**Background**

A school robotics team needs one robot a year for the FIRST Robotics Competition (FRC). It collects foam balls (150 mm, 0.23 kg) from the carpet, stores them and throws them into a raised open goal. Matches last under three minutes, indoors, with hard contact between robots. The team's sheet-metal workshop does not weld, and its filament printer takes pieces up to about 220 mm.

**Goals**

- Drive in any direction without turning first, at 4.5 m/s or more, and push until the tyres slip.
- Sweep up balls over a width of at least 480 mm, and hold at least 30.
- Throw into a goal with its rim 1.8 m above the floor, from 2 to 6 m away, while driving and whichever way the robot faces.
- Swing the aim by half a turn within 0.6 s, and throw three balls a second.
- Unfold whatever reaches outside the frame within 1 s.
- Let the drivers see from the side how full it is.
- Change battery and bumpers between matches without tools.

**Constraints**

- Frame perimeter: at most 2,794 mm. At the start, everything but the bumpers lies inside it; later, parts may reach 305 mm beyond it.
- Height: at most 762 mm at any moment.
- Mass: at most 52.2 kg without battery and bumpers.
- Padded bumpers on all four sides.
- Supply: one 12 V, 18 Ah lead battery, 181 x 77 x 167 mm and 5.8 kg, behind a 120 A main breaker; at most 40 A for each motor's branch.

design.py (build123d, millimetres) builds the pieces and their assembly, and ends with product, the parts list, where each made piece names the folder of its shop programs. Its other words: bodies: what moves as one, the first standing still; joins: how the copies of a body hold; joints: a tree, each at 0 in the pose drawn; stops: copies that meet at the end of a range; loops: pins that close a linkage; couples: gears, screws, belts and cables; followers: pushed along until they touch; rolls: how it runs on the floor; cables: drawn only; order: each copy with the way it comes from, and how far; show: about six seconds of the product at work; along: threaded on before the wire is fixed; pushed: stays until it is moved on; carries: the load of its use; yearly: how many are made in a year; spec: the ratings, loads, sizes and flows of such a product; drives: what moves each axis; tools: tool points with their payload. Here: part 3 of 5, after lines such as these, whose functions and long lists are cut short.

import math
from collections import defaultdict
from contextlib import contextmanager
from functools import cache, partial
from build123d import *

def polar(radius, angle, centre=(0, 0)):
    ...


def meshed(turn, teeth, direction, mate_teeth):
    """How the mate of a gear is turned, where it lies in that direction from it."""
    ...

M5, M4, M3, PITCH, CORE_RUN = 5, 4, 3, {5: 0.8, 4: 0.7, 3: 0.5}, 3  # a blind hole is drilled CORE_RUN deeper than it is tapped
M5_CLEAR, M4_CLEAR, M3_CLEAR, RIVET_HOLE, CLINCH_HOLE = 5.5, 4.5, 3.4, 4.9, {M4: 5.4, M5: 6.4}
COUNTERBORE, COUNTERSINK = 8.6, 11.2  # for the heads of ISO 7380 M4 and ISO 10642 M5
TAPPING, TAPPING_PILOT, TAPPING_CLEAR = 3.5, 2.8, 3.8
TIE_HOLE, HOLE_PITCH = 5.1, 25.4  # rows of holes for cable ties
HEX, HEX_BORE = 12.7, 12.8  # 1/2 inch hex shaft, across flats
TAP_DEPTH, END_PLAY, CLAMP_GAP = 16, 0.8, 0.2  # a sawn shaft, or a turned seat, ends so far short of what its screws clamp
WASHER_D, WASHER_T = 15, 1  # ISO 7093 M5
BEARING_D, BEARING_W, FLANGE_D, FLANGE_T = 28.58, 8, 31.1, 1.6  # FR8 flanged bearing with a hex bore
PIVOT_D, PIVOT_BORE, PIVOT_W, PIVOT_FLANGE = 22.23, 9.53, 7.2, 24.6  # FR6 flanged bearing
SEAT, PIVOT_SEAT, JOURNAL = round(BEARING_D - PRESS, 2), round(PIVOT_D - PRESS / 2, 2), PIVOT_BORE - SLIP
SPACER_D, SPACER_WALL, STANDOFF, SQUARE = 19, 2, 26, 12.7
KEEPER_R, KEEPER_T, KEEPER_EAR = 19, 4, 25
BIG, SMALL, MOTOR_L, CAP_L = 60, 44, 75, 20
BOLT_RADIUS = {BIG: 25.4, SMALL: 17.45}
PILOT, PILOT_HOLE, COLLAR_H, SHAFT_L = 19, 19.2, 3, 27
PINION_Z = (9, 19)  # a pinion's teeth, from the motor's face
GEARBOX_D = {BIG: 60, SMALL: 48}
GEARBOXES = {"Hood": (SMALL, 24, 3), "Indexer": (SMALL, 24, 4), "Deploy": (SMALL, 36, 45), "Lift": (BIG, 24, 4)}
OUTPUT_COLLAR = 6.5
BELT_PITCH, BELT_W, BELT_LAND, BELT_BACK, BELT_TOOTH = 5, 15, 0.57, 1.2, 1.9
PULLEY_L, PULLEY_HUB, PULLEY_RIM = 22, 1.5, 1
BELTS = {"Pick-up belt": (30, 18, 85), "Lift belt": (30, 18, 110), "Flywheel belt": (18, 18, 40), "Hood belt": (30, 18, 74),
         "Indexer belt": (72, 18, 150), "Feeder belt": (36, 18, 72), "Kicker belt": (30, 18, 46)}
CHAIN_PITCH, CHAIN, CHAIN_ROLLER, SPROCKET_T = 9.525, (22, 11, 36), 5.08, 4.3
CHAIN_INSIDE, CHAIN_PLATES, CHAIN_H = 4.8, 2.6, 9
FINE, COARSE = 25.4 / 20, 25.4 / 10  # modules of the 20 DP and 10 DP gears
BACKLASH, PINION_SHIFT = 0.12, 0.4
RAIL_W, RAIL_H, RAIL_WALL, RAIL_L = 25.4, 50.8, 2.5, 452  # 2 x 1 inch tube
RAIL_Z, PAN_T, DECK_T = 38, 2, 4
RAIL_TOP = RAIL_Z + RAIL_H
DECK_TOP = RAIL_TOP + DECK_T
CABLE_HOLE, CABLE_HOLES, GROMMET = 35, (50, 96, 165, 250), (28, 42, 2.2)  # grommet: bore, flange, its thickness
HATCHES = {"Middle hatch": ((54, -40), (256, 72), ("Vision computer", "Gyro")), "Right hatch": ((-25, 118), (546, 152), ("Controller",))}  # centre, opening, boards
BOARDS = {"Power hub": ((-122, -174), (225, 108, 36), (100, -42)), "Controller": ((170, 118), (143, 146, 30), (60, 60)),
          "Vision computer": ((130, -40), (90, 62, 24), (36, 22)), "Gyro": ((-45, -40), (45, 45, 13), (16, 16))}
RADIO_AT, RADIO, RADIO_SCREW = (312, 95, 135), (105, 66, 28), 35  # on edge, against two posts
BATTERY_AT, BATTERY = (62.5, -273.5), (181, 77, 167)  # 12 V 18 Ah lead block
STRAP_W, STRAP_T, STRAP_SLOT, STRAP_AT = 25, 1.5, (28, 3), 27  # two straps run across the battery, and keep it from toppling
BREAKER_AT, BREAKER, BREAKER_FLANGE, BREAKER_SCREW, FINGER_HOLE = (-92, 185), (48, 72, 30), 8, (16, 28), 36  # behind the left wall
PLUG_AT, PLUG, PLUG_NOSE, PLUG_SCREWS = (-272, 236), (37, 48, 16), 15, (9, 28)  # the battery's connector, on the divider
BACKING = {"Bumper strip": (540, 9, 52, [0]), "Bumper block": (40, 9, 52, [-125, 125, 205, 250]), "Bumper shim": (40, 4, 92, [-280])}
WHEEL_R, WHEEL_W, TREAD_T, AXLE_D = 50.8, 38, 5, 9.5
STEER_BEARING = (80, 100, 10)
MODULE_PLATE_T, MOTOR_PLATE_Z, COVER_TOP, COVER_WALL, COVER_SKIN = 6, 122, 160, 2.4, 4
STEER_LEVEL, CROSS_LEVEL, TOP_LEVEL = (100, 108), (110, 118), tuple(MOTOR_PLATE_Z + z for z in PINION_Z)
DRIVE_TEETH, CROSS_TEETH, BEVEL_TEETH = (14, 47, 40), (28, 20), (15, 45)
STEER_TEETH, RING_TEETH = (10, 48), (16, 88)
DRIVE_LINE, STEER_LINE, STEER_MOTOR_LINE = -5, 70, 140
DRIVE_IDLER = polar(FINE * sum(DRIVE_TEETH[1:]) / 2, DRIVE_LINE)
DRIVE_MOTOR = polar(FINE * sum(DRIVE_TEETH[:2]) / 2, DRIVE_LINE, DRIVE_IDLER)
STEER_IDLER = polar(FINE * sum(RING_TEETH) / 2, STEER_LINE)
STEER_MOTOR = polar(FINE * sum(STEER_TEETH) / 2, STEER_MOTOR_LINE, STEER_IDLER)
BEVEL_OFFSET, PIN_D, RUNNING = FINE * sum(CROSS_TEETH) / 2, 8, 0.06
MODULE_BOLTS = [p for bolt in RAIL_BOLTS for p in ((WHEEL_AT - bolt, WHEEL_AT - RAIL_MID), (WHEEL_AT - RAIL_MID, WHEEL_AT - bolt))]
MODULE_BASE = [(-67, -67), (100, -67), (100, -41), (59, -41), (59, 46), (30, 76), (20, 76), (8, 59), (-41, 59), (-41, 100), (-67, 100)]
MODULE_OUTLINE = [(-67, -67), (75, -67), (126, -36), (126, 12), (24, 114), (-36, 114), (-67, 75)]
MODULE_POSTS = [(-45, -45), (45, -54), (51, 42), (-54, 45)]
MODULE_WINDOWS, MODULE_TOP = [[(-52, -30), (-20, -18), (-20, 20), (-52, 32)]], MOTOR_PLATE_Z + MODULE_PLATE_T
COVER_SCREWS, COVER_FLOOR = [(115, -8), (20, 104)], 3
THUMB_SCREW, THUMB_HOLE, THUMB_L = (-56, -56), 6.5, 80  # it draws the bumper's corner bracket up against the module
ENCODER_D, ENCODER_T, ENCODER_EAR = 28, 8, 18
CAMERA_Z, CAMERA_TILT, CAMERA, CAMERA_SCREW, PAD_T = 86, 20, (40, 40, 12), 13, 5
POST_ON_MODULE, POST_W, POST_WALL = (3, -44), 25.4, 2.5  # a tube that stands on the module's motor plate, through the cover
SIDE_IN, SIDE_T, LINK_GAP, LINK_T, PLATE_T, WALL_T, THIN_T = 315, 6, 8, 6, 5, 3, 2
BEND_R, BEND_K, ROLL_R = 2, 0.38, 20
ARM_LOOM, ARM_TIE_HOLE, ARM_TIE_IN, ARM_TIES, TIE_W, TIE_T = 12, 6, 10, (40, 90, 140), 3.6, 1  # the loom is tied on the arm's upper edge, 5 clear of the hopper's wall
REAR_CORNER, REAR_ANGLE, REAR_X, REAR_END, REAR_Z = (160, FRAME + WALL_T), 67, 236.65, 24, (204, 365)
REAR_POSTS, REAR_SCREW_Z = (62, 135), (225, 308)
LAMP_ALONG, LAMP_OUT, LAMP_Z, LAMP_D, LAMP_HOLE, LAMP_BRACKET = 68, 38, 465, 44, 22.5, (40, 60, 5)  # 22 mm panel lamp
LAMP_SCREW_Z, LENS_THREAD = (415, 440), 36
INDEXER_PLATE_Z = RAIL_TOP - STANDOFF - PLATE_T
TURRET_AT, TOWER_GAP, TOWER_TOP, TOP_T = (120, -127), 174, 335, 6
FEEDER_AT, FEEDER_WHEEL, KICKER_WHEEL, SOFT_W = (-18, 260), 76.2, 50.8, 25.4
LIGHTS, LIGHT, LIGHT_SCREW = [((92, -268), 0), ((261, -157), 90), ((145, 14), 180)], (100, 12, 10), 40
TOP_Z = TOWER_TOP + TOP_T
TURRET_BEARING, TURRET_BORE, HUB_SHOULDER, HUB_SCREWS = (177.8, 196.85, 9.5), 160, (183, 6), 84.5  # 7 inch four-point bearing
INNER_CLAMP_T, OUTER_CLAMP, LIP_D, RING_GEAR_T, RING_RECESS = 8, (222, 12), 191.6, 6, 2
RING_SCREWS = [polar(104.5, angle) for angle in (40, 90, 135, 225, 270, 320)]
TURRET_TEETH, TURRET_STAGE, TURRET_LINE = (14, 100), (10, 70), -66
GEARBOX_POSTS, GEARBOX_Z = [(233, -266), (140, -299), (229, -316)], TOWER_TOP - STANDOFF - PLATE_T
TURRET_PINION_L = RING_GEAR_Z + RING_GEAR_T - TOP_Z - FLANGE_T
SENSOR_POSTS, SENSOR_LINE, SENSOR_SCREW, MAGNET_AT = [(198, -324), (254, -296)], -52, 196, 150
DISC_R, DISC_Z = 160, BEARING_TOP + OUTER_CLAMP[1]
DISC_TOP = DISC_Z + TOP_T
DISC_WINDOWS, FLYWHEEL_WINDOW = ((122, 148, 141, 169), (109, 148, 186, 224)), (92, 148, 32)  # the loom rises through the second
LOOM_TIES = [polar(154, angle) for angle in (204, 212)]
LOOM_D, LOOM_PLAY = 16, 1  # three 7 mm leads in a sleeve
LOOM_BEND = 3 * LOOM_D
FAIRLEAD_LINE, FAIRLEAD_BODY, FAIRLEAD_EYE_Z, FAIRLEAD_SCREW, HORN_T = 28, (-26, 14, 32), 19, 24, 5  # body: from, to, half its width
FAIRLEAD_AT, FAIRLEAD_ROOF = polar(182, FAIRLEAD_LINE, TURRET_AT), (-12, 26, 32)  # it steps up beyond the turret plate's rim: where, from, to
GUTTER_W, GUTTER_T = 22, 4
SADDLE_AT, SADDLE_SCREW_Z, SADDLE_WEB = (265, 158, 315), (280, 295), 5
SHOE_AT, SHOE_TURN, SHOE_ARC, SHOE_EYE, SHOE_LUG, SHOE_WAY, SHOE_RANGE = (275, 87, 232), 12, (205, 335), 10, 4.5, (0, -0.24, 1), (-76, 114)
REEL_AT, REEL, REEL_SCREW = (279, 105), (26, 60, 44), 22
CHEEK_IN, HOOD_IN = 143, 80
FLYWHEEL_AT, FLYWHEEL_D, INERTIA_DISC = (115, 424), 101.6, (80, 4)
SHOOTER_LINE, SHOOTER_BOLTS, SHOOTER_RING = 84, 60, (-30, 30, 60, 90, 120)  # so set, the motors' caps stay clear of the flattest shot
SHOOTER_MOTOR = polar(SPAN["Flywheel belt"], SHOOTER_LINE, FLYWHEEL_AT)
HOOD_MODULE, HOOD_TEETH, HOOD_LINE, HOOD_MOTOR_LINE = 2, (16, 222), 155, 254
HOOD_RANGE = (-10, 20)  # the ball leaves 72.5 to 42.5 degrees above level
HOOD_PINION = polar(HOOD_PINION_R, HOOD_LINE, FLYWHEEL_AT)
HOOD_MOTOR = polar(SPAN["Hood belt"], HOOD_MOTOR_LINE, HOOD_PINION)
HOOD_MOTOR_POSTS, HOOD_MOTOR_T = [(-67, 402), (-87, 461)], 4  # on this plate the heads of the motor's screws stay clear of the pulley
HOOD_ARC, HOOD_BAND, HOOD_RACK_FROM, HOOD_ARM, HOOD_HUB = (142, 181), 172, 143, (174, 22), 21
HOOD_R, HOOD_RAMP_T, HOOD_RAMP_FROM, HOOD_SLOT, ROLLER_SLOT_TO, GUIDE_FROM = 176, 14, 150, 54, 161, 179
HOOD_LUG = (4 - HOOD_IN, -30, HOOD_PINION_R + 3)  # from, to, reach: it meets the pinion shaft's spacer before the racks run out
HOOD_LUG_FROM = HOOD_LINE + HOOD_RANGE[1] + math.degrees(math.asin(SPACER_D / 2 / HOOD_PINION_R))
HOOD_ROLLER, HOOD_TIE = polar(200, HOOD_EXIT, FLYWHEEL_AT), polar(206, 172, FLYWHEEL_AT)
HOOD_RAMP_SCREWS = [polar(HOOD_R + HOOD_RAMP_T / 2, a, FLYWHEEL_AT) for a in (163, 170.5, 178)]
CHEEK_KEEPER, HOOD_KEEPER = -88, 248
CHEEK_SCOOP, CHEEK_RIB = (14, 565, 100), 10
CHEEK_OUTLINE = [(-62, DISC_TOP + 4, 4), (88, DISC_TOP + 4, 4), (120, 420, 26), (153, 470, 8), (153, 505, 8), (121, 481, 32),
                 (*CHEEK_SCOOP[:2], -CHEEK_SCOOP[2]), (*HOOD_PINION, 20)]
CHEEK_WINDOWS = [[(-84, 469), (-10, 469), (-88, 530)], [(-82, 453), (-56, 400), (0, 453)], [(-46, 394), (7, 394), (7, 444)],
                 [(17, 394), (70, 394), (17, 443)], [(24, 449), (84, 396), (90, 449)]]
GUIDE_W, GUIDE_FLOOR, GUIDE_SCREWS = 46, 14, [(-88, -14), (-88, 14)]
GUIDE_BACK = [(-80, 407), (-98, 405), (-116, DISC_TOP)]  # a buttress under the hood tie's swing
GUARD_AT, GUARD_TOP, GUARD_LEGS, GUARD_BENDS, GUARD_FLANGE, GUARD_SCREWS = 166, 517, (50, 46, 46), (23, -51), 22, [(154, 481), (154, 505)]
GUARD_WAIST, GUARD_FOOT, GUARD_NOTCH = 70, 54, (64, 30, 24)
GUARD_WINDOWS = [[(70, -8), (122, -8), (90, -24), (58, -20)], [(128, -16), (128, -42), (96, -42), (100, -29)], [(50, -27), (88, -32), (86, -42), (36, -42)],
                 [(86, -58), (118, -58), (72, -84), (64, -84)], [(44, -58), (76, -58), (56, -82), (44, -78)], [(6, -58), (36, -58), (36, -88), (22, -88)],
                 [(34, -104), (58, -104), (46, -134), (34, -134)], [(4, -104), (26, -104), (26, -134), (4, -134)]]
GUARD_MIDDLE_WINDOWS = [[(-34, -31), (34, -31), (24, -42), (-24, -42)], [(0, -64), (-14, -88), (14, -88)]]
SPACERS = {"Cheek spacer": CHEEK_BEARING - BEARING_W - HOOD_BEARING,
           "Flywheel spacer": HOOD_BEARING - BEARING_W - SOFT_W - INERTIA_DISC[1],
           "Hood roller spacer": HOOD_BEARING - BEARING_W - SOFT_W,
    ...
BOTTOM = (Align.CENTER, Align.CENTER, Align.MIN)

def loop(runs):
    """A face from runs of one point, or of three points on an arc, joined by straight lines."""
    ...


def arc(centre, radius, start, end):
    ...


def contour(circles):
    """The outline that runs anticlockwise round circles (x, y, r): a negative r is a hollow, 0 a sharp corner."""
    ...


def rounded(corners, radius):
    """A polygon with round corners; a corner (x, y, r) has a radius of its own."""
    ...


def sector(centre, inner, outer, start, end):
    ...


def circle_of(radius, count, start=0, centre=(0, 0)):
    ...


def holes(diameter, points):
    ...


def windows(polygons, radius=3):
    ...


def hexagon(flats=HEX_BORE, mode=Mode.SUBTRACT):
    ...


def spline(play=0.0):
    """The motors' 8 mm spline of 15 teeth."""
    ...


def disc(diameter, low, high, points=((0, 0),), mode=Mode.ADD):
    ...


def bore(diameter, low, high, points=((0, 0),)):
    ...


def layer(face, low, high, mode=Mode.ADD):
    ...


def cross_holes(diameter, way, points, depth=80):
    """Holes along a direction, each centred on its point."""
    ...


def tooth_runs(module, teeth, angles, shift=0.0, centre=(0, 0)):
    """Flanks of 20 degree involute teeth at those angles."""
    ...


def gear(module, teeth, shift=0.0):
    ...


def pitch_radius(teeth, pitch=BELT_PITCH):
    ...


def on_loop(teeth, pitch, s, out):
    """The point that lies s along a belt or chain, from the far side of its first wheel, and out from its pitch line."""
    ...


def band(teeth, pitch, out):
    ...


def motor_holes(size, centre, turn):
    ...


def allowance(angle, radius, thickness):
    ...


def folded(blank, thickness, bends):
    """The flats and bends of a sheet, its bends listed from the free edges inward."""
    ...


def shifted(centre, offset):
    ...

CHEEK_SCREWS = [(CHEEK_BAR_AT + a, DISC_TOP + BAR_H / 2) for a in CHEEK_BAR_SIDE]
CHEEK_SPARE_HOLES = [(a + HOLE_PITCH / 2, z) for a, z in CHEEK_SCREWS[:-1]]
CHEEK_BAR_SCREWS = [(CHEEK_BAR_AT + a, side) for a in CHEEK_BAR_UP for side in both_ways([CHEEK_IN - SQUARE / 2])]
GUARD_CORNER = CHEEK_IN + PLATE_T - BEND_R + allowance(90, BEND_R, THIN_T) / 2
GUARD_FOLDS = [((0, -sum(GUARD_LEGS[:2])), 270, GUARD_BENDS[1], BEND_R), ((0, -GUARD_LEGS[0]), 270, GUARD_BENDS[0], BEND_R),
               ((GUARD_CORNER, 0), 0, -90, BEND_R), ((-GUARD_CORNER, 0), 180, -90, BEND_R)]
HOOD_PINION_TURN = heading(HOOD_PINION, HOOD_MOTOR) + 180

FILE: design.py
def make_turret_plate():
    with BuildPart() as plate:
        with BuildSketch():
            Circle(DISC_R)
            holes(TURRET_BORE, [(0, 0)])
            holes(M5_CLEAR, RING_SCREWS)
            holes(M5, CHEEK_BAR_SCREWS)
            holes(M4, GUIDE_SCREWS)
            holes(6.1, [polar(MAGNET_AT, 180)])
            holes(M4_CLEAR, LOOM_TIES)
            add([sector((0, 0), *window) for window in DISC_WINDOWS], mode=Mode.SUBTRACT)
            back, front, half = FLYWHEEL_WINDOW
            windows([[(back, -half), (front, -half), (front, half), (back, half)]], 5)
        extrude(amount=TOP_T)
    return plate.part


def make_fairlead():
    """A trumpet along x: the loom bends round either cheek towards the drum, and over the horn down to the shoe."""
    (back, front, half), (rim, low, high), flare = FAIRLEAD_BODY, FAIRLEAD_ROOF, LOOM_BEND - LOOM_D / 2
    eye, centre = Plane((0, 0, FAIRLEAD_EYE_Z), (1, 0, 0), (0, -1, 0)), (0, -LOOM_BEND - LOOM_PLAY)
    axis = Axis(eye.origin, (1, 0, 0))
    with BuildPart() as block:
        with BuildSketch(Plane.XZ):
            add(rounded([(back, 0, 0), (front, 0, 0), (front, high), (rim, high), (rim, low, 0), (back, low)], 2))
        extrude(amount=half, both=True)
        revolve((eye * sector(centre, flare - HORN_T, flare + 0.5, 10, 85)).rotate(axis, -10), axis, 100)
        revolve(eye * loop([[(-flare, 0)], arc(centre, flare, 180, 0), [(flare, 0)]]), axis, mode=Mode.SUBTRACT)
        bore(TAPPING_PILOT, 0, 13, circle_of(FAIRLEAD_SCREW, 2, 90))
    return block.part


def gutter(start, end):
    """A groove that carries the loom along the inside of its least bend."""
    groove = LOOM_D / 2 + LOOM_PLAY / 2
    with BuildSketch(Plane.XZ.rotated((0, 0, start))) as section:
        with Locations((LOOM_BEND, 0)):
            Rectangle(groove + GUTTER_T, GUTTER_W, align=(Align.MAX, Align.CENTER))
            Circle(groove, mode=Mode.SUBTRACT)
    return Solid.revolve(section.sketch.face(), end - start, Axis.Z)


def make_loom_shoe():
    """The loom slides under it, through an eye with a lug for the reel's cord."""
    with BuildPart() as shoe:
        add(gutter(*SHOE_ARC))
        with BuildSketch(Plane.YZ):
            add(contour([(-LOOM_BEND, 0, GUTTER_W / 2 + 1), (-LOOM_BEND - LOOM_D, 0, SHOE_LUG)]))
            holes(LOOM_D + 2 * LOOM_PLAY, [(-LOOM_BEND, 0)])
            holes(3, [(-LOOM_BEND - LOOM_D, 0)])
        extrude(amount=SHOE_EYE / 2, both=True)
    return shoe.part


def make_loom_saddle():
    """Screwed to the back of the right rear post; two ties hold the loom in its groove."""
    screws, back = [(REAR_POSTS[1] - SADDLE_AT[1], z - SADDLE_AT[2]) for z in SADDLE_SCREW_Z], -GUTTER_W / 2
    with BuildPart() as saddle:
        add(gutter(0, 180))
        with BuildSketch(Plane.XY.offset(back)):
            add(contour([(0, 0, LOOM_BEND - LOOM_D / 2 - 2), (*screws[0], 7)]))
            holes(TIE_HOLE + 1, [polar(LOOM_BEND - LOOM_D - 1, angle) for angle in (30, 120)])
            holes(30, [(4, 0)])
        extrude(amount=SADDLE_WEB)
        disc(SQUARE, REAR_X + SQUARE - SADDLE_AT[0], back, screws)
        bore(M4_CLEAR, -GUTTER_W, 0, screws)
    return saddle.part


# ======== Shooter

def make_cheek():
    with BuildSketch() as openings:
        add([rounded(corners, 3) for corners in CHEEK_WINDOWS])
        holes(2 * (CHEEK_SCOOP[2] + CHEEK_RIB), [CHEEK_SCOOP[:2]])
        holes(SEAT + 2 * CHEEK_RIB, [HOOD_PINION])
    with BuildPart() as cheek:
        with BuildSketch():
            add(contour(CHEEK_OUTLINE))
            add(openings.sketch, mode=Mode.SUBTRACT)
            holes(SEAT, [FLYWHEEL_AT, HOOD_PINION])
            motor_holes(BIG, SHOOTER_MOTOR, SHOOTER_BOLTS)
            holes(M5_CLEAR, HOOD_MOTOR_POSTS)
            holes(TIE_HOLE, [polar(BOLT_RADIUS[BIG], SHOOTER_BOLTS + angle, SHOOTER_MOTOR) for angle in SHOOTER_RING])
            holes(M4_CLEAR, CHEEK_SCREWS + CHEEK_SPARE_HOLES)
            holes(M4, [*GUARD_SCREWS, polar(KEEPER_EAR, CHEEK_KEEPER, HOOD_PINION)])
        extrude(amount=PLATE_T)
    return cheek.part

def make_hood_plate():
    """An arm from the flywheel's axis, and a band with the rack on its back."""
    step, phase = 360 / HOOD_TEETH[1], meshed(HOOD_PINION_TURN, HOOD_TEETH[0], HOOD_LINE + 180, HOOD_TEETH[1])
    first = HOOD_RACK_FROM + (phase - HOOD_RACK_FROM) % step
    angles = [first + k * step for k in range(int((HOOD_ARC[1] - first) / step))]
    root = HOOD_MODULE * (HOOD_TEETH[1] / 2 - 1.25)
    with BuildPart() as plate:
        with BuildSketch():
            add(loop([arc(FLYWHEEL_AT, root, HOOD_ARC[0], first - step / 2), *tooth_runs(HOOD_MODULE, HOOD_TEETH[1], angles, 0, FLYWHEEL_AT),
                      [polar(root, HOOD_ARC[1], FLYWHEEL_AT)], arc(FLYWHEEL_AT, HOOD_BAND, HOOD_ARC[1], HOOD_ARC[0])]))
            add(contour([(*FLYWHEEL_AT, HOOD_ARM[1] / 2), (*polar(HOOD_R + 8, HOOD_ARM[0], FLYWHEEL_AT), HOOD_ARM[1] / 2 + 4)]))
            with Locations(FLYWHEEL_AT):
                Circle(HOOD_HUB)
            holes(SEAT, [FLYWHEEL_AT, HOOD_ROLLER])
            holes(M5_CLEAR, [HOOD_TIE])
            holes(TAPPING_CLEAR, HOOD_RAMP_SCREWS)
            holes(M4, [polar(KEEPER_EAR, HOOD_KEEPER, HOOD_ROLLER)])
        extrude(amount=PLATE_T)
    return plate.part


def make_hood_ramp():
    with BuildPart() as ramp:
        with BuildSketch():
            add(sector(FLYWHEEL_AT, HOOD_R, HOOD_R + HOOD_RAMP_T, HOOD_RAMP_FROM, HOOD_ARC[1]))
            holes(SPACER_D + 3, [HOOD_ROLLER])
        extrude(amount=HOOD_IN, both=True)
        layer(sector(FLYWHEEL_AT, HOOD_R + HOOD_RAMP_T, HOOD_LUG[2], HOOD_LUG_FROM, HOOD_ARC[1]), *HOOD_LUG[:2])
        for start, end in ((HOOD_ARC[0], ROLLER_SLOT_TO), (GUIDE_FROM + HOOD_RANGE[0], HOOD_ARC[1] + 1)):  # for the roller, and for the guide that is the hood's stop
            layer(sector(FLYWHEEL_AT, HOOD_R - 1, HOOD_R + HOOD_RAMP_T + 1, start, end), -HOOD_SLOT / 2, HOOD_SLOT / 2, Mode.SUBTRACT)
        for diameter, depth, points in ((SEAT + 7, 2, [HOOD_ROLLER]), (TAPPING_PILOT, 14, HOOD_RAMP_SCREWS)):
            bore(diameter, -HOOD_IN, depth - HOOD_IN, points)
            bore(diameter, HOOD_IN - depth, HOOD_IN, points)
    return ramp.part


def make_ball_guide():
    """Leads the ball from the turret's bore to the hood, wherever that stands, and backs the flywheel's first pinch."""
    with BuildPart() as guide:
        extrude(loop([[(-TURRET_BORE / 2, DISC_TOP)], arc(FLYWHEEL_AT, HOOD_R, 186, GUIDE_FROM), [polar(HOOD_R + HOOD_RAMP_T, GUIDE_FROM, FLYWHEEL_AT)],
                      *([corner] for corner in GUIDE_BACK)]), GUIDE_W / 2, both=True)
        cross_holes(M4_CLEAR, (0, 1, 0), [(a, DISC_TOP, side) for a, side in GUIDE_SCREWS], 2 * GUIDE_FLOOR)
        cross_holes(COUNTERBORE, (0, 1, 0), [(a, DISC_TOP + 2 * GUIDE_FLOOR, side) for a, side in GUIDE_SCREWS], 2 * GUIDE_FLOOR)
    return guide.part


def make_hood_motor_plate():
    with BuildPart() as plate:
        with BuildSketch():
            add(contour([(*HOOD_MOTOR, 26), (*HOOD_MOTOR_POSTS[0], 9), (*HOOD_MOTOR_POSTS[1], 9)]))
            motor_holes(SMALL, HOOD_MOTOR, HOOD_MOTOR_LINE + 90)
            holes(M5_CLEAR, HOOD_MOTOR_POSTS)
        extrude(amount=HOOD_MOTOR_T)
    return plate.part


def make_inertia_disc():
    with BuildPart() as weight:
        with BuildSketch():
            Circle(INERTIA_DISC[0] / 2)
            hexagon()
        extrude(amount=INERTIA_DISC[1])
    return weight.part


def guard_blank():
    root = GUARD_CORNER + allowance(90, BEND_R, THIN_T) / 2 - BEND_R  # the guard's inner face, in the flat of its flange
    shoulder, nose, foot = (-sum(GUARD_LEGS[:k]) for k in (1, 2, 3))
    half = [(GUARD_FOOT, foot), (GUARD_WAIST, nose - 5), (GUARD_WAIST, nose + 5), (CHEEK_IN - 3, shoulder - 5), (CHEEK_IN - 3, shoulder + 6, 1),
            (root + GUARD_FLANGE, shoulder + 6), (root + GUARD_FLANGE, 0), (GUARD_NOTCH[0], 0), (GUARD_NOTCH[1], -GUARD_NOTCH[2])]
    with BuildSketch() as blank:
        add(rounded(half + [(-x, *rest) for x, *rest in half[::-1]], 3))
        windows([[(side * x, y) for x, y in corners] for corners in GUARD_WINDOWS for side in (-1, 1)] + GUARD_MIDDLE_WINDOWS, 2.5)
        holes(M4_CLEAR, [(side * (root + GUARD_AT - a), z - GUARD_TOP) for a, z in GUARD_SCREWS for side in (-1, 1)])
    return blank.sketch


def make_guard():
    with BuildPart() as guard:
        add(folded(guard_blank(), THIN_T, GUARD_FOLDS))
    return guard.part


# ======== Bought parts

def turned(profile):
    """A round part from its half section (r, z)."""
    with BuildPart() as part:
        with BuildSketch(Plane.XZ):
            Polygon(*profile, align=None)
        revolve(axis=Axis.Z)
    return part.part


def make_button_screw(size, length):
    head, height, key = {M3: (5.7, 1.65, 2), M4: (7.6, 2.2, 2.5), M5: (9.5, 2.75, 3)}[size]
    with BuildPart() as screw:
        add(turned([(0, -length), (0.38 * size, -length), (size / 2, 0.12 * size - length), (size / 2, 0), (head / 2, 0), (head / 2, 0.15 * height), (0.4 * head, 0.65 * height), (0.22 * head, height), (0, height)]))
        with BuildSketch(Plane.XY.offset(height)):
            hexagon(key, Mode.ADD)
        extrude(amount=-0.6 * height, mode=Mode.SUBTRACT)
    return screw.part


def make_cap_screw(length):
    with BuildPart() as screw:
        add(turned([(0, -length), (1.9, -length), (M5 / 2, 0.6 - length), (M5 / 2, 0), (4.25, 0), (4.25, 4.5), (3.85, 5), (0, 5)]))
        with BuildSketch(Plane.XY.offset(5)):
            hexagon(4, Mode.ADD)
        extrude(amount=-2.75, mode=Mode.SUBTRACT)
    return screw.part


def make_countersunk_screw():
    with BuildPart() as screw:
        add(turned([(0, -16), (2, -16), (M5 / 2, -15.5), (M5 / 2, (M5 - COUNTERSINK) / 2), (COUNTERSINK / 2, 0), (0, 0)]))
        with BuildSketch():
            hexagon(3, Mode.ADD)
        extrude(amount=-2.2, mode=Mode.SUBTRACT)
    return screw.part


def make_tapping_screw(length):
    return turned([(0, -length), (0.35, -length), (TAPPING / 2, 2.8 - length), (TAPPING / 2, 0), (3.3, 0), (3.3, 1.6), (2.25, 2.9), (1.2, 2.9), (0, 1.2)])


def make_wood_screw():
    return turned([(0, -16), (0.15, -16), (2, -12), (2, 0), (4, 0), (4, 1.6), (2.7, 2.9), (1.4, 2.9), (0, 1.2)])


def make_lock_nut(size):
    flats, body, height = {M3: (5.5, 2.4, 4), M4: (7, 3.2, 5), M5: (8, 4.7, 6.2)}[size]
    with BuildPart() as nut:
        with BuildSketch():
            hexagon(flats, Mode.ADD)
        extrude(amount=body)
        disc(flats - 0.5, body, height)
        bore(size, 0, height)
    return nut.part


def make_clinch_nut(size):
    """Its knurled shank is pressed into the sheet below z = 0."""
    body, shank, knurl = {M4: 7.9, M5: 8.7}[size], 1.4, CLINCH_HOLE[size] / 2 + 0.02
    return turned([(size / 2, -shank), (knurl, -shank), (knurl, 0), (body / 2, 0), (body / 2, 2), (size / 2, 2)])


def make_washer():
    return turned([(2.65, 0), (WASHER_D / 2, 0), (WASHER_D / 2, WASHER_T), (2.65, WASHER_T)])


def make_rivet(grip):
    return turned([(0, -grip - 4.8), (2.6, -grip - 4.8), (3.5, -grip - 2), (3.2, -grip - 0.3), (2.4, -grip), (2.4, 0), (5, 0), (5, 0.7), (3.2, 1.65), (1.5, 2), (1.5, 0.6), (0, 0.6)])


def make_staple():
    with BuildPart() as staple:
        with BuildSketch(Plane.XZ):
            Polygon((-5.7, -9.4), (-5.1, -9.4), (-5.1, 0), (5.1, 0), (5.1, -9.4), (5.7, -9.4), (5.7, 0.6), (-5.7, 0.6), align=None)
        extrude(amount=0.375, both=True)
    return staple.part


def make_thumb_screw():
    return turned([(0, -THUMB_L), (M5 / 2, -THUMB_L), (M5 / 2, 0), (7, 0), (7, 15), (6, 16), (0, 16)])


def make_magnet():
    return turned([(0, 0), (3, 0), (3, 3), (0, 3)])


def race(radius, width):
    """Where a bearing's balls lie in its inner ring."""
    middle = FLANGE_T - width / 2
    return [(radius, middle + 1.5), (radius - 0.9, middle + 0.6), (radius - 0.9, middle - 0.6), (radius, middle - 1.5)]


def inner_ring(width, outside, inside):
    return turned([(inside / 2, FLANGE_T), (outside / 2, FLANGE_T), *race(outside / 2, width), (outside / 2, FLANGE_T - width), (inside / 2, FLANGE_T - width)])


def flanged_ring(seat, width, flange, inner):
    """A flanged bearing's outer ring with its balls and shields; the flange bears on z = 0."""
    back, shield = FLANGE_T - width, 0.42 * seat
    return turned([(seat / 2, back + 0.3), (seat / 2, 0), (flange / 2, 0), (flange / 2, FLANGE_T), (shield, FLANGE_T), (shield, FLANGE_T - 0.5), (inner / 2 + 0.03, FLANGE_T - 0.5),
                   *race(inner / 2 + 0.03, width), (inner / 2 + 0.03, back + 0.5), (shield, back + 0.5), (shield, back), (seat / 2 - 0.3, back)])


def make_bearing_outer():
    return flanged_ring(BEARING_D, BEARING_W, FLANGE_D, SPACER_D)


def make_bearing_inner():
    with BuildPart() as ring:
        add(inner_ring(BEARING_W, SPACER_D, PIVOT_BORE))
        with BuildSketch(Plane.XY.offset(FLANGE_T)):
            hexagon(HEX + 0.04, Mode.ADD)
        extrude(amount=-BEARING_W, mode=Mode.SUBTRACT)
    return ring.part


def make_pivot_outer():
    return flanged_ring(PIVOT_D, PIVOT_W, PIVOT_FLANGE, 13.5)


def make_pivot_inner():
    return inner_ring(PIVOT_W, 13.5, PIVOT_BORE)


def thin_ring(size, outer):
    """One ring of a thin four-point bearing; the outer one with its balls and seals."""
    inside, outside, width = size[0] / 2, size[1] / 2, size[2]
    lip = inside + (outside - inside) / 3
    if not outer:
        return turned([(inside, 0), (lip, 0), (lip, width), (inside, width)])
    rim = outside - (lip - inside)
    return turned([(lip + 0.03, 0.6), (rim, 0.6), (rim, 0), (outside, 0), (outside, width), (rim, width), (rim, width - 0.6), (lip + 0.03, width - 0.6)])


def motor_case(size, gearbox=0):
    """Face on z = 0; the controller is the finned cap at the far end."""
    front, back = (GEARBOX_D[size] if gearbox else size) / 2, -gearbox - MOTOR_L
    shaft = (8 if gearbox else 5) + RUNNING / 2
    inside = [(15.5, -13), (15.5, 2 - gearbox), (5.03, 2 - gearbox), (5.03, -gearbox - 13)] if gearbox else []
    fins = [point for z in (4, 9, 14) for point in ((size / 2, back + z), (size / 2 - 1, back + z), (size / 2 - 1, back + z + 1.5), (size / 2, back + z + 1.5))]
    step = [(size / 2, -gearbox), (front, -gearbox)] if 2 * front > size else []
    with BuildPart() as case:
        add(turned([(0, back), (size / 2 - 2, back), (size / 2, back + 2), *fins, *step, (front, -1), (front - 1, 0), (PILOT / 2, 0), (PILOT / 2, 2), (shaft, 2), (shaft, -13), *inside,
                    (size / 3, -gearbox - 13), (size / 3, back + CAP_L), (0, back + CAP_L)]))
        bore(M5, -11, 0, circle_of(BOLT_RADIUS[size], 4))
    return case.part


def motor_drum(size, top):
    disc(2 * size / 3 - 1, top - MOTOR_L + CAP_L + 0.1, top - 13.1)


def motor_rotor(size):
    with BuildPart() as rotor:
        motor_drum(size, 0)
        disc(10, -14, COLLAR_H)
        layer(spline(), COLLAR_H, SHAFT_L - CLAMP_GAP)
        bore(M5, SHAFT_L - 13, SHAFT_L)
    return rotor.part


def geared_rotor(size, gearbox):
    with BuildPart() as rotor:
        motor_drum(size, -gearbox)
        disc(10, -gearbox - 14, 2.2 - gearbox)
    return rotor.part


def geared_output(gearbox):
    """Planet carrier and hex shaft."""
    with BuildPart() as output:
        disc(30, 2.4 - gearbox, -13.1)
        disc(16, -14, OUTPUT_COLLAR)
        with BuildSketch(Plane.XY.offset(OUTPUT_COLLAR)):
            hexagon(HEX, Mode.ADD)
        extrude(amount=PULLEY_L - CLAMP_GAP)
        bore(M5, OUTPUT_COLLAR + PULLEY_L - TAP_DEPTH, OUTPUT_COLLAR + PULLEY_L)
    return output.part


def motor_pinion(teeth, shift=0.0):
    with BuildPart() as pinion:
        layer(gear(FINE, teeth, shift), *PINION_Z)
        disc(10, COLLAR_H, SHAFT_L)
        layer(spline(0.03), COLLAR_H, SHAFT_L, Mode.SUBTRACT)
    return pinion.part


def hex_gear(module, teeth, face, length):
    with BuildPart() as wheel:
        layer(gear(module, teeth), *face)
        disc(18, 0, length)
        if teeth > 40:
            bore(0.22 * module * teeth, *face, circle_of(0.28 * module * teeth, 6))
        with BuildSketch():
            hexagon(HEX + 0.04, Mode.ADD)
        extrude(amount=length, mode=Mode.SUBTRACT)
    return wheel.part


def pulley(teeth, length=PULLEY_L, splined=False):
    """Flanged; a groove lies on +x. A splined one stands where it sits on its motor's shaft."""
    land = pitch_radius(teeth) - BELT_LAND
    top = SHAFT_L if splined else length - PULLEY_HUB
    low = top - PULLEY_L + 2 * PULLEY_HUB
    grooves = [[polar(land, angle - math.degrees(1.65 / land)), polar(land - BELT_TOOTH - 0.25, angle), polar(land, angle + math.degrees(1.65 / land))] for angle in (360 * k / teeth for k in range(teeth))]
    with BuildPart() as wheel:
        layer(loop(grooves), low, top)
        disc(2 * land + 5.4, low, low + PULLEY_RIM)
        disc(2 * land + 5.4, top - PULLEY_RIM, top)
        if splined:
            disc(12, COLLAR_H, low)
            layer(spline(0.03), COLLAR_H, top, Mode.SUBTRACT)
        else:
            disc(18, 0, length)
            with BuildSketch():
                hexagon(HEX + 0.04, Mode.ADD)
            extrude(amount=length, mode=Mode.SUBTRACT)
        if teeth > 40:
            bore(0.5 * land, low, top, circle_of(0.58 * land, 6))
    return wheel.part


def timing_belt(teeth):
    tooth = ((-1.4, 0), (0, BELT_TOOTH), (1.4, 0))
    inside = loop([[on_loop(teeth, BELT_PITCH, k * BELT_PITCH + s, -BELT_LAND + 0.05 - depth) for s, depth in tooth] for k in range(teeth[2])])
    with BuildPart() as belt:
        layer(band(teeth, BELT_PITCH, BELT_BACK), -BELT_W / 2, BELT_W / 2)
        layer(inside, -BELT_W / 2, BELT_W / 2, Mode.SUBTRACT)
    return belt.part


def sprocket(teeth):
    radius, step = pitch_radius(teeth, CHAIN_PITCH), 360 / teeth
    seat, tip = CHAIN_ROLLER / 2 + 0.1, radius + 0.4 * CHAIN_H
    runs = []
    for angle in (k * step for k in range(teeth)):
        runs += [[polar(tip, angle - 0.42 * step)], arc(polar(radius, angle), seat, angle - 100, angle - 260), [polar(tip, angle + 0.42 * step)]]
    with BuildPart() as wheel:
        layer(loop(runs), (PULLEY_L - SPROCKET_T) / 2, (PULLEY_L + SPROCKET_T) / 2)
        disc(18, 0, PULLEY_L)
        with BuildSketch():
            hexagon(HEX + 0.04, Mode.ADD)
        extrude(amount=PULLEY_L, mode=Mode.SUBTRACT)
    return wheel.part


def make_chain():
    """The link plates of each side are drawn as one band."""
    half = CHAIN_INSIDE / 2 + CHAIN_PLATES
    with BuildPart() as chain:
        for low in (-half, CHAIN_INSIDE / 2):
            layer(band(CHAIN, CHAIN_PITCH, CHAIN_H / 2), low, low + CHAIN_PLATES)
        layer(band(CHAIN, CHAIN_PITCH, -CHAIN_H / 2), -half, half, Mode.SUBTRACT)
        disc(CHAIN_ROLLER, -half - 1, half + 1, [on_loop(CHAIN, CHAIN_PITCH, k * CHAIN_PITCH, 0) for k in range(CHAIN[2])])
    return chain.part


def soft_wheel(size):
    with BuildPart() as wheel:
        with BuildSketch():
            Circle(size / 2)
            hexagon(HEX + 0.04)
            add([sector((0, 0), 13, 0.39 * size, angle + 9, angle + 51) for angle in range(0, 360, 60)], mode=Mode.SUBTRACT)
        extrude(amount=SOFT_W)
    return wheel.part


def make_module_base():
    """Main plate, posts and motor plate of a swerve module."""
    with BuildPart() as base:
        with BuildSketch(Plane.XY.offset(RAIL_TOP)):
            add(rounded(MODULE_BASE, 6))
            holes(STEER_BEARING[1], [(0, 0)])
            holes(M5_CLEAR, MODULE_BOLTS)
            holes(THUMB_HOLE, [THUMB_SCREW])
        extrude(amount=MODULE_PLATE_T)
        disc(10, RAIL_TOP + MODULE_PLATE_T, MOTOR_PLATE_Z, MODULE_POSTS)
        with BuildSketch(Plane.XY.offset(MOTOR_PLATE_Z)):
            add(rounded(MODULE_OUTLINE, 10))
            windows(MODULE_WINDOWS, 4)
            holes(12, MODULE_BOLTS)
            holes(20 + 2, [(0, 0)])
            holes(M4, COVER_SCREWS)
            holes(M5, [POST_ON_MODULE])
            holes(THUMB_HOLE, [THUMB_SCREW])
            motor_holes(BIG, DRIVE_MOTOR, DRIVE_LINE + 90)
            motor_holes(SMALL, STEER_MOTOR, STEER_MOTOR_LINE + 90)
        extrude(amount=MODULE_PLATE_T)
        bore(10 + RUNNING, RAIL_TOP, MODULE_TOP, [STEER_IDLER])
        disc(PIN_D, MODULE_TOP, TOP_LEVEL[1] + 0.1, [DRIVE_IDLER])
        disc(12, TOP_LEVEL[1] + 0.1, TOP_LEVEL[1] + 2, [DRIVE_IDLER])
    return base.part


def make_module_fork():
    """Steering gear, hub and fork, with the axle and the pin that carries the encoder's magnet; the wheel rolls along x."""
    with BuildPart() as fork:
        layer(gear(FINE, RING_TEETH[1]), *STEER_LEVEL)
        disc(STEER_BEARING[0] + 6, RAIL_TOP + STEER_BEARING[2], STEER_LEVEL[0])
        disc(STEER_BEARING[0], RAIL_TOP, STEER_LEVEL[0])
        disc(STEER_BEARING[0] + 6, RAIL_TOP - 4, RAIL_TOP)
        with BuildSketch(Plane.XZ.offset(-34), Plane.XZ.offset(WHEEL_W / 2 + 2)):
            add(contour([(0, WHEEL_R, 12), (22, RAIL_TOP - 3, 0), (-22, RAIL_TOP - 3, 0)]))
        extrude(amount=7)
        with Locations(Plane((0, 0, WHEEL_R), z_dir=(0, 1, 0)).location):
            Cylinder(WHEEL_R + 1.5, WHEEL_W + 3, mode=Mode.SUBTRACT)
            Cylinder(AXLE_D / 2, 56)
        bore(21, WHEEL_R + 17, WHEEL_R + 32.1, [(0, BEVEL_OFFSET)])
        bore(PIN_D + RUNNING, WHEEL_R + 17, STEER_LEVEL[1], [(0, BEVEL_OFFSET)])
        disc(12, STEER_LEVEL[1], CROSS_LEVEL[0] - 0.1)
        disc(PIN_D, STEER_LEVEL[1], TOP_LEVEL[1] + 0.1)
        disc(12, TOP_LEVEL[1] + 0.1, COVER_TOP - COVER_SKIN - ENCODER_T - 1.5)
    return fork.part


def make_drive_idler():
    with BuildPart() as idler:
        layer(gear(FINE, DRIVE_TEETH[1]), *TOP_LEVEL)
        disc(14, MODULE_TOP + 0.1, TOP_LEVEL[0])
        bore(PIN_D + RUNNING, MOTOR_PLATE_Z, TOP_LEVEL[1])
    return idler.part


def make_centre_gear():
    with BuildPart() as double:
        layer(gear(FINE, DRIVE_TEETH[2]), *TOP_LEVEL)
        layer(gear(FINE, CROSS_TEETH[0]), *CROSS_LEVEL)
        disc(20, CROSS_LEVEL[1], TOP_LEVEL[0])
        bore(PIN_D + RUNNING, CROSS_LEVEL[0], TOP_LEVEL[1])
    return double.part


BEVEL_R = tuple(FINE * teeth / 2 for teeth in BEVEL_TEETH)


def make_bevel_shaft():
    """The bevel gears are drawn as their pitch cones."""
    small, large = BEVEL_R
    with BuildPart() as shaft:
        add(turned([(0, WHEEL_R + 0.7 * large), (0.7 * small - 0.2, WHEEL_R + 0.7 * large), (small - 0.2, WHEEL_R + large), (6, WHEEL_R + 32), (0, WHEEL_R + 32)]))
        disc(PIN_D, WHEEL_R + 32, CROSS_LEVEL[0])
        disc(12, STEER_LEVEL[1] + 0.1, CROSS_LEVEL[0])
        layer(gear(FINE, CROSS_TEETH[1]), *CROSS_LEVEL)
    return shaft.part


def make_steer_idler():
    with BuildPart() as idler:
        layer(gear(FINE, STEER_TEETH[1], -PINION_SHIFT), *TOP_LEVEL)
        layer(gear(FINE, RING_TEETH[0]), *STEER_LEVEL)
        disc(10, RAIL_TOP, TOP_LEVEL[0])
        disc(14, RAIL_TOP + MODULE_PLATE_T + 0.1, STEER_LEVEL[0])
        disc(14, STEER_LEVEL[1], MOTOR_PLATE_Z - 0.1)
    return idler.part


def make_wheel_hub():
    """With its bevel gear at +z."""
    (small, large), rim, half, axle = BEVEL_R, WHEEL_R - TREAD_T, WHEEL_W / 2, (AXLE_D + RUNNING) / 2
    return turned([(axle, -half - 1.9), (8, -half - 1.9), (12, -4), (rim - 3, -2), (rim - 3, -half), (rim, -half), (rim, half), (rim - 3, half), (rim - 3, 2), (12, 4), (12, half - 3), (large, half - 3),
                   (large, BEVEL_OFFSET - small), (0.7 * large, BEVEL_OFFSET - 0.7 * small), (8, BEVEL_OFFSET - 0.7 * small), (8, 26.9), (axle, 26.9)])


def make_tread():
    half = WHEEL_W / 2
    return turned([(WHEEL_R - TREAD_T, -half), (WHEEL_R - 1.5, -half), (WHEEL_R, 1.5 - half), (WHEEL_R, half - 1.5), (WHEEL_R - 1.5, half), (WHEEL_R - TREAD_T, half)])


def make_steering_encoder():
    with BuildPart() as encoder:
        with BuildSketch():
            Circle(ENCODER_D / 2)
            SlotCenterToCenter(2 * ENCODER_EAR, 9)
            holes(M4, circle_of(ENCODER_EAR, 2))
        extrude(amount=ENCODER_T)
    return encoder.part


def electronics_box(name, *blocks):
    """A case with rows of fuses, terminals or sockets (size, pitch, count, y) on its lid."""
    _, (length, width, height), screw = BOARDS[name]
    with BuildPart() as box:
        with BuildSketch():
            RectangleRounded(length, width, 5)
        extrude(amount=height)
        for size, pitch, count, y in blocks:
            with Locations((0, y, height)), GridLocations(pitch, 1, count, 1):
                Box(*size, align=BOTTOM)
        bore(M4, 0, 9, shifted((0, 0), screw))
    return box.part


def make_power_hub():
    return electronics_box("Power hub", ((7, 22, 8), 16, 10, -18), ((7, 22, 8), 16, 10, 18), ((12, 12, 4), 16, 10, -44), ((12, 12, 4), 16, 10, 44))


def make_controller():
    return electronics_box("Controller", ((8, 10, 3), 11, 10, -62), ((8, 10, 3), 11, 10, 62), ((48, 10, 3), 1, 1, 0))


def make_vision_computer():
    return electronics_box("Vision computer", ((2, 44, 5), 7, 10, 0))


def make_gyro():
    return electronics_box("Gyro", ((20, 6, 2), 1, 1, 0))


def make_radio():
    with BuildPart() as radio:
        Box(*RADIO, align=BOTTOM)
        chamfer(radio.edges().group_by(Axis.Z)[-1], 5)
        bore(M4_CLEAR, 0, RADIO[2], circle_of(RADIO_SCREW, 2))
        with Locations((0, 0, 11)), GridLocations(RADIO[0], 32, 2, 2):  # network sockets
            Box(20, 14, 11, mode=Mode.SUBTRACT)
    return radio.part


BATTERY_POSTS = [(x, -26) for x in (-70, 70)]


def make_battery():
    with BuildPart() as battery:
        with BuildSketch():
            RectangleRounded(*BATTERY[:2], 3)
        extrude(amount=BATTERY[2])
        with Locations(*[(*post, BATTERY[2]) for post in BATTERY_POSTS]):
            Box(14, 14, 9, align=BOTTOM)
    return battery.part


def make_battery_strap():
    """Round the battery and under the pan. It opens at the buckle on top, and is drawn as a closed loop."""
    width, height = BATTERY[1], BATTERY[2] + PAN_T
    with BuildPart() as strap:
        with BuildSketch(Plane.YZ), Locations((0, height / 2 - PAN_T)):
            RectangleRounded(width + 2 * STRAP_T, height + 2 * STRAP_T, STRAP_T)
            Rectangle(width, height, mode=Mode.SUBTRACT)
        extrude(amount=STRAP_W / 2, both=True)
        with BuildSketch(Plane.XY.offset(BATTERY[2] + STRAP_T)):
            RectangleRounded(STRAP_W + 6, 38, 3)
        extrude(amount=10)
    return strap.part


def make_cable_tie():
    """Round a loom that lies on a plate's edge at the origin, and through a hole in the plate."""
    low = math.sqrt(ARM_TIE_HOLE**2 - TIE_W**2) / 2 - ARM_TIE_IN
    with BuildPart() as tie:
        with BuildSketch():
            for grow, mode in ((TIE_T, Mode.ADD), (0, Mode.SUBTRACT)):
                add(contour([(-LINK_T / 2, low, grow), (LINK_T / 2, low, grow), (0, ARM_LOOM / 2, ARM_LOOM / 2 + grow)]), mode=mode)
        extrude(amount=TIE_W / 2, both=True)
        with Locations((0, ARM_LOOM + TIE_T / 2, 0)):
            Box(6, 4, TIE_W + 2, align=(Align.CENTER, Align.MIN, Align.CENTER))
    return tie.part


def make_battery_plug():
    """Lies on z = 0 with its leads at y = 0. Its mate is the same housing, turned over."""
    width, length, height = PLUG
    with BuildPart() as plug:
        with BuildSketch(Plane.YZ):
            Polygon((0, 0), (length, 0), (length, height / 2), (length - PLUG_NOSE, height / 2), (length - PLUG_NOSE, height), (0, height), align=None)
        extrude(amount=width / 2, both=True)
        bore(3.7, 0, height, [(0, y) for y in PLUG_SCREWS])
    return plug.part


def make_main_breaker():
    with BuildPart() as breaker:
        with BuildSketch():
            RectangleRounded(*BREAKER[:2], 6)
            holes(M5_CLEAR, shifted((0, 0), BREAKER_SCREW))
        extrude(amount=BREAKER_FLANGE)
        disc(44, BREAKER_FLANGE, BREAKER[2] - 6)
        disc(10, BREAKER[2] - 6, BREAKER[2], [(6, 0)])  # the button that cuts all power
        disc(10, BREAKER_FLANGE, 20, shifted((0, 0), (-BREAKER_SCREW[0], BREAKER_SCREW[1])))
    return breaker.part


def make_camera():
    with BuildPart() as camera:
        with BuildSketch():
            RectangleRounded(*CAMERA[:2], 4)
        extrude(amount=CAMERA[2])
        disc(14, CAMERA[2], CAMERA[2] + 10)
        bore(10, CAMERA[2] + 8, CAMERA[2] + 10)
        bore(M4, 0, 8, circle_of(CAMERA_SCREW, 2))
    return camera.part


def make_grommet(panel):
    """The panel's outer face lies on z = 0."""
    opening, flange, lip = GROMMET
    with BuildPart() as grommet:
        disc(flange, 0, lip)
        disc(flange, -panel - lip, -panel)
        fillet(grommet.edges(), 0.4 * lip)
        disc(CABLE_HOLE, -panel, 0)
        bore(opening, -panel - lip, lip)
    return grommet.part


def make_lamp_body():
    return turned([(0, -42), (10, -42), (10, -20), (11, -20), (11, 0), (LAMP_D / 2, 0), (LAMP_D / 2, 21), (LENS_THREAD / 2, 21), (LENS_THREAD / 2, 14), (0, 14)])


def make_lamp_lens():
    with BuildPart() as lens:
        disc(LAMP_D - 2, 21, 45)
        fillet(lens.edges().group_by(Axis.Z)[-1], 13)
        disc(LENS_THREAD, 15, 21)
    return lens.part


def make_lamp_nut():
    return turned([(11, 0), (14.5, 0), (14.5, 7), (11, 7)])


def make_light_bar():
    with BuildPart() as bar:
        Box(*LIGHT, align=BOTTOM)
        with Locations((0, -LIGHT[1] / 2, LIGHT[2] / 2)), GridLocations(16, 1, 6, 1):  # the diodes' windows
            Box(7, 2, 7, mode=Mode.SUBTRACT)
        bore(M4, 0, 8, circle_of(LIGHT_SCREW, 2))
    return bar.part


def make_home_switch():
    """Hangs from z = 0 and reaches along -x under the turret plate's magnet."""
    with BuildPart() as switch:
        with BuildSketch(Plane.XZ):
            reach = MAGNET_AT - SENSOR_SCREW - 7
            Polygon((7, 0), (-7, 0), (-7, -5), (reach, -5), (reach, -12), (7, -12), align=None)
        extrude(amount=7, both=True)
        bore(M4, -9, 0)
    return switch.part


def make_spring_reel():
    """Stands on z = 0; its cord leaves at the top."""
    width, length, height = REEL
    with BuildPart() as reel:
        with BuildSketch(Plane.YZ):
            add(contour([(-length / 2, 12, 0), (-length / 2, 0, 0), (length / 2, 0, 0), (length / 2, 12, 0), (0, height - 20, 20)]))
        extrude(amount=width / 2, both=True)
        bore(M4, 0, 9, circle_of(REEL_SCREW, 2, 90))
    return reel.part


# ======== The list of pieces

AL, SHEET_AL, PC, PETG = "aluminium 6061-T6", "aluminium 5052-H32", "PC", "PETG"
ORANGE, BLACK, BARE, CLEAR = "#e2500f paint", "#1b1b1d paint", "aluminium", "clear"
ORANGE_PLASTIC, BLACK_PLASTIC, GREY_PLASTIC = "#f2680f plastic", "#1b1b1d plastic", "#8b8e92 plastic"
MADE = {
    (AL, BLACK): ["Rail", "Cross rail", "Upper arm", "Lower link", "Ring post", "Floor post", "Rear post", "Radio post", "Tower tie", "Impact bar", "Scoop bar", "Upper scoop bar", "Ring gear",
                  "Gearbox plate", "Rotor disc", "Link hub", "Pick-up tube"],
    (AL, BARE): ["Belly pan", *HATCHES, "Crush sleeve", "Deck", "Standoff", "Post foot", "Post cap", "Pivot pin", "Deploy plate", "Indexer plate", "Turret hub", "Inner clamp", "Outer clamp", "Stop ring",
                 "Roller shaft", "Feeder shaft", "Turret shaft", "Hood pinion shaft", "Hood roller shaft"],
    ("aluminium 7075-T6", BARE): ["Cross shaft", "Indexer shaft"],
    ("steel C45", "blackened steel"): ["Flywheel shaft"],  # in aluminium the shaft would whirl below the motors' 6000 rpm
    (AL, ORANGE): ["Intake bracket", "Indexer ring", "Tower front", "Tower rear", "Tower side", "Tower top", "Tower bar", "Corner post", "Sensor plate", "Turret plate",
                   "Cheek", "Cheek bar", "Hood plate", "Hood tie", "Hood motor plate"],
    (SHEET_AL, ORANGE): ["Deflector", "Guard", "Wall gusset"],
    (SHEET_AL, BLACK): ["Belt guard"],
    (SHEET_AL, BARE): ["Bumper bracket"],
    (PC, CLEAR): ["Intake side", "Front wall", "Left wall", "Right wall", "Rear wall", "Divider", "Hopper floor", "Ring shield", "Indexer wall", "Lift tube"],
    ("ASA", ORANGE_PLASTIC): ["Motor stand"],  # it lies against a warm motor
    (PETG, ORANGE_PLASTIC): ["Battery cradle", "Camera pedestal", "Camera shield", "Corner block", "Corner brace", "Lamp bracket", "Rotor cone"],
    (PETG, BLACK_PLASTIC): ["Module cover", "Chain cover", "Teardrop keeper", "Roller keeper", "Pick-up plug", "Pick-up bush", "Lift plug"],
    ("PA12", BLACK_PLASTIC): ["Feeder ramp", "Hood ramp", "Ball guide", "Loom flange", "Loom shoe", "Loom saddle"],
    ("PA12", ORANGE_PLASTIC): ["Fairlead"],
    (PETG, GREY_PLASTIC): ["Belt cover"],
    ("ABS", ORANGE_PLASTIC): list(SPACERS),
    ("rubber NR", "#2b2c2f rubber"): ["Pick-up sleeve", "Lift sleeve"],
    ("rubber", "#f2680f rubber"): ["Paddle"],
    ("brass C360", BLACK): ["Inertia disc"],
    ("plywood", "birch"): ["Bumper board", *BACKING],
    ("foam", "#173a8a plastic"): ["Bumper foam"],
    ("fabric", "#173a8a plastic"): ["Bumper cloth"],
}
PIECES, MAKERS = {}, {}
for (material, finish), names in MADE.items():
    for name in names:
        folder = name.lower().replace(" ", "_").replace("-", "_")
        PIECES[name], MAKERS[name] = {"folder": folder, "material": material, "finish": finish}, globals()["make_" + folder]
PIECES["Bumper cloth"]["flexible"] = True


def buy(name, maker, sold_as, finish=None, grams=None, **more):
    PIECES[name] = {"bought": sold_as, **({"finish": finish} if finish else {}), **({"grams": grams} if grams else {}), **more}
    MAKERS[name] = maker
    return name


def tapped(size, points, start, end, male=False, pitch=None):
    return [{"male": male, "d": size, "pitch": pitch or PITCH[size], "from": [*point, start], "to": [*point, end]} for point in points]


def button(size, length):
    return buy(f"Screw M{size}x{length}", partial(make_button_screw, size, length), f"ISO7380 M{size}x{length}", "blackened steel")


def tapping(length):
    return buy(f"Tapping screw {length:g} mm", partial(make_tapping_screw, length), f"TAPPING {TAPPING}x{length:g}", "blackened steel")


def nut(size):
    return buy(f"Lock nut M{size}", partial(make_lock_nut, size), f"ISO10511 M{size}")


def rivet(sheet):
    grip = sheet + RAIL_WALL
    sold_as = "blind rivet 4.8 x 10, dome, aluminium, grip 4 to 6" if grip <= 6 else "blind rivet 4.8 x 12, dome, aluminium, grip 6 to 8"
    return buy(f"Rivet for {sheet} mm", partial(make_rivet, grip), sold_as, BARE, 1.3, material="aluminium AlMg3.5", set=True)


STEEL, DARK_STEEL, RUBBER = "ground steel", "blackened steel", "black rubber"
AXIS = [(0, 0)]
buy("Washer", make_washer, "large or penny washer ISO7093 M5, 15 x 1, zinc steel", "zinc steel", 1.2, material="mild steel")
buy("Frame bolt", partial(make_cap_screw, 65), "ISO4762 M5x65", DARK_STEEL)
buy("Deck bolt", partial(make_cap_screw, 60), "ISO4762 M5x60", DARK_STEEL)
buy("Countersunk screw", make_countersunk_screw, "ISO10642 M5x16", DARK_STEEL)
buy("Wood screw", make_wood_screw, "pan-head wood screw 4 x 16", "zinc steel", 1.8, material="steel", threads=tapped(4, AXIS, 0, -16, True, -1.8))
buy("Staple", make_staple, "staple 53/10, crown 11.4 x leg 10, fine wire", "zinc steel", 0.1, material="zinc steel")
buy("Thumb screw", make_thumb_screw, f"knurled thumb screw M5 x {THUMB_L}", DARK_STEEL, 30, threads=tapped(M5, AXIS, 0, -THUMB_L, True))
buy("Grommet", partial(make_grommet, RAIL_WALL), "rubber grommet for a 35 mm hole, 35 x 28, 2.5 mm panel", RUBBER, 5.5, material="rubber", flexible=True)
buy("Loom grommet", partial(make_grommet, SIDE_T), "rubber grommet for a 35 mm hole, 35 x 28, 6 mm panel", "#eeeeea rubber", 7, material="rubber", flexible=True)
for name, size in (("Clinch nut", M4), ("Clinch nut M5", M5)):
    buy(name, partial(make_clinch_nut, size), f"self-clinching nut M{size}, for a {CLINCH_HOLE[size]} hole in 1.4 sheet or more", "zinc steel", 0.7, material="steel", threads=tapped(size, AXIS, -1.4, 2))
buy("Magnet", make_magnet, "MAGNET 6x3")
for name, maker, grams in (("Bearing outer", make_bearing_outer, 15), ("Bearing inner", make_bearing_inner, 8)):
    buy(name, maker, "flanged ball bearing FR8ZZ, 12.7 hex x 28.58 x 8", STEEL, grams, material="bearing steel")
for name, maker, grams in (("Pivot bearing outer", make_pivot_outer, 8), ("Pivot bearing inner", make_pivot_inner, 4)):
    buy(name, maker, "flanged ball bearing FR6ZZ, 9.53 x 22.23 x 7.2", STEEL, grams, material="bearing steel")
for ring, grams in (("outer", 170), ("inner", 120)):
    buy(f"Turret bearing {ring}", partial(thin_ring, TURRET_BEARING, ring == "outer"), "thin section bearing 177.8 x 196.85 x 9.5, four-point, 20 kN", STEEL, grams, material="bearing steel")

MOTOR_NAMES = {BIG: "brushless motor 60 mm with controller and encoder, 12 V, 6000 rpm, 7 N m stall", SMALL: "brushless motor 44 mm with controller and encoder, 12 V, 7500 rpm, 4 N m stall"}
MOTOR_GRAMS = {BIG: (400, 140), SMALL: (255, 85)}  # case and rotor
for size, (case_grams, rotor_grams) in MOTOR_GRAMS.items():
    buy(f"Motor {size}", partial(motor_case, size), MOTOR_NAMES[size], BLACK, case_grams, threads=tapped(M5, circle_of(BOLT_RADIUS[size], 4), 0, -11))
    buy(f"Rotor {size}", partial(motor_rotor, size), MOTOR_NAMES[size], STEEL, rotor_grams, threads=tapped(M5, AXIS, SHAFT_L - CLAMP_GAP, SHAFT_L - 13))

for name, (size, length, ratio) in GEARBOXES.items():
    sold_as, (case_grams, rotor_grams) = f"{MOTOR_NAMES[size]}, with planetary gearbox {ratio}:1", MOTOR_GRAMS[size]
    buy(f"{name} gear motor", partial(motor_case, size, length), sold_as, BLACK, case_grams + GEARBOX_D[size] * length // 8, threads=tapped(M5, circle_of(BOLT_RADIUS[size], 4), 0, -11))
    buy(f"{name} rotor", partial(geared_rotor, size, length), sold_as, STEEL, rotor_grams - 5)
    buy(f"{name} output", partial(geared_output, length), sold_as, STEEL, 3 * length, threads=tapped(M5, AXIS, OUTPUT_COLLAR + PULLEY_L - CLAMP_GAP, OUTPUT_COLLAR + PULLEY_L - TAP_DEPTH))

buy("Drive pinion", partial(motor_pinion, DRIVE_TEETH[0]), "steel pinion 20 DP, 14 teeth, 8 mm spline", STEEL, 16)
buy("Small pinion", partial(motor_pinion, STEER_TEETH[0], PINION_SHIFT), f"steel pinion 20 DP, 10 teeth, profile shift +{PINION_SHIFT}, 8 mm spline", STEEL, 10)
TURRET_GEAR_Z = GEARBOX_Z + BEARING_W - FLANGE_T
TURRET_GEAR_L = TOP_Z + FLANGE_T - BEARING_W - TURRET_GEAR_Z
buy("Turret gear", partial(hex_gear, FINE, TURRET_STAGE[1], [GEARBOX_Z + z - TURRET_GEAR_Z for z in PINION_Z], TURRET_GEAR_L), "aluminium spur gear 20 DP, 70 teeth, 12.7 hex", BLACK, 115)
buy("Turret pinion", partial(hex_gear, COARSE, TURRET_TEETH[0], (TURRET_PINION_L - RING_GEAR_T, TURRET_PINION_L), TURRET_PINION_L), "steel spur gear 10 DP, 14 teeth, 12.7 hex", DARK_STEEL, 38)
buy("Hood pinion", partial(hex_gear, HOOD_MODULE, HOOD_TEETH[0], (0, BEARING_W), BEARING_W), "steel spur gear module 2, 16 teeth, 12.7 hex", DARK_STEEL, 40)
buy("Motor pulley", partial(pulley, 18, splined=True), "timing pulley HTD 5M, 18 teeth, 15 mm belt, 8 mm spline", BLACK, 28)
INDEXER_PULLEY_L = DECK_TOP - INDEXER_PLATE_Z + 2 * (FLANGE_T - BEARING_W)
for teeth, grams in ((18, 24), (30, 60), (36, 85), (72, 210)):
    buy(f"Pulley {teeth}T", partial(pulley, teeth, INDEXER_PULLEY_L if teeth == 72 else PULLEY_L), f"timing pulley HTD 5M, {teeth} teeth, 15 mm belt, 12.7 hex", BLACK, grams)
for name, teeth in BELTS.items():
    buy(name, partial(timing_belt, teeth), f"timing belt round-tooth 5 mm, 15 wide, endless, {BELT_PITCH * teeth[2]} long, {teeth[2]} teeth", RUBBER, teeth[2] / 4, material="rubber", flexible=True)
for teeth in CHAIN[:2]:
    buy(f"Sprocket {teeth}T", partial(sprocket, teeth), f"sprocket 06C-1, {teeth} teeth, 12.7 hex", BARE, 2.5 * teeth)
buy("Chain", make_chain, f"roller chain 06C-1, simplex, {CHAIN[2]} pitches", "grey steel", 113, material="steel")
for name, size, grams in (("Flywheel", FLYWHEEL_D, 150), ("Feeder wheel", FEEDER_WHEEL, 75), ("Small wheel", KICKER_WHEEL, 38)):
    buy(name, partial(soft_wheel, size), f"urethane wheel {size:g} x {SOFT_W}, 12.7 hex", "#2b2c2f rubber", grams)

SWERVE = "swerve module gearbox kit, 101.6 wheel, drive 6.12:1, steering 26.4:1"
buy("Module base", make_module_base, SWERVE, BLACK, 440, threads=tapped(M4, COVER_SCREWS, MODULE_TOP, MOTOR_PLATE_Z) + tapped(M5, [POST_ON_MODULE], MODULE_TOP, MOTOR_PLATE_Z))
buy("Module fork", make_module_fork, SWERVE, BARE, 360)
buy("Steering bearing outer", partial(thin_ring, STEER_BEARING, True), SWERVE, STEEL, 90)
buy("Steering bearing inner", partial(thin_ring, STEER_BEARING, False), SWERVE, STEEL, 60)
buy("Drive idler", make_drive_idler, SWERVE, "grey steel", 110)
buy("Centre gear", make_centre_gear, SWERVE, "grey steel", 150)
buy("Bevel shaft", make_bevel_shaft, SWERVE, "grey steel", 55)
buy("Steering idler", make_steer_idler, SWERVE, BARE, 85)
buy("Wheel hub", make_wheel_hub, SWERVE, BARE, 260)
buy("Tread", make_tread, SWERVE, RUBBER, 65)
buy("Steering encoder", make_steering_encoder, "absolute magnetic encoder, CAN, 12 V", BLACK_PLASTIC, 12, threads=tapped(M4, circle_of(ENCODER_EAR, 2), ENCODER_T, 0))

for name, maker, sold_as, finish, grams in (
        ("Power hub", make_power_hub, "power distribution hub 12 V, 20 fused channels of 40 A, with low-current outputs", BLACK_PLASTIC, 600),
        ("Controller", make_controller, "robot controller 12 V 10 W, CAN, network, lamp output", GREY_PLASTIC, 330),
        ("Vision computer", make_vision_computer, "vision computer 12 V 15 W, in a finned case", BARE, 160),
        ("Gyro", make_gyro, "inertial unit, CAN, 12 V", BLACK_PLASTIC, 30)):
    buy(name, maker, sold_as, finish, grams, threads=tapped(M4, shifted((0, 0), BOARDS[name][2]), 0, 9))
buy("Radio", make_radio, "robot radio 6 GHz, 12 V 8 W", BLACK_PLASTIC, 230)
buy("Battery", make_battery, "sealed lead-acid battery 12 V 18 Ah", BLACK_PLASTIC, 5800)
buy("Cable tie", make_cable_tie, f"cable tie 100 x {TIE_W}, black", BLACK_PLASTIC, 0.4, material="PA6", flexible=True)
buy("Battery strap", make_battery_strap, "webbing strap 25 wide with a cam buckle, 2.5 kN", RUBBER, 60, material="fabric", flexible=True)
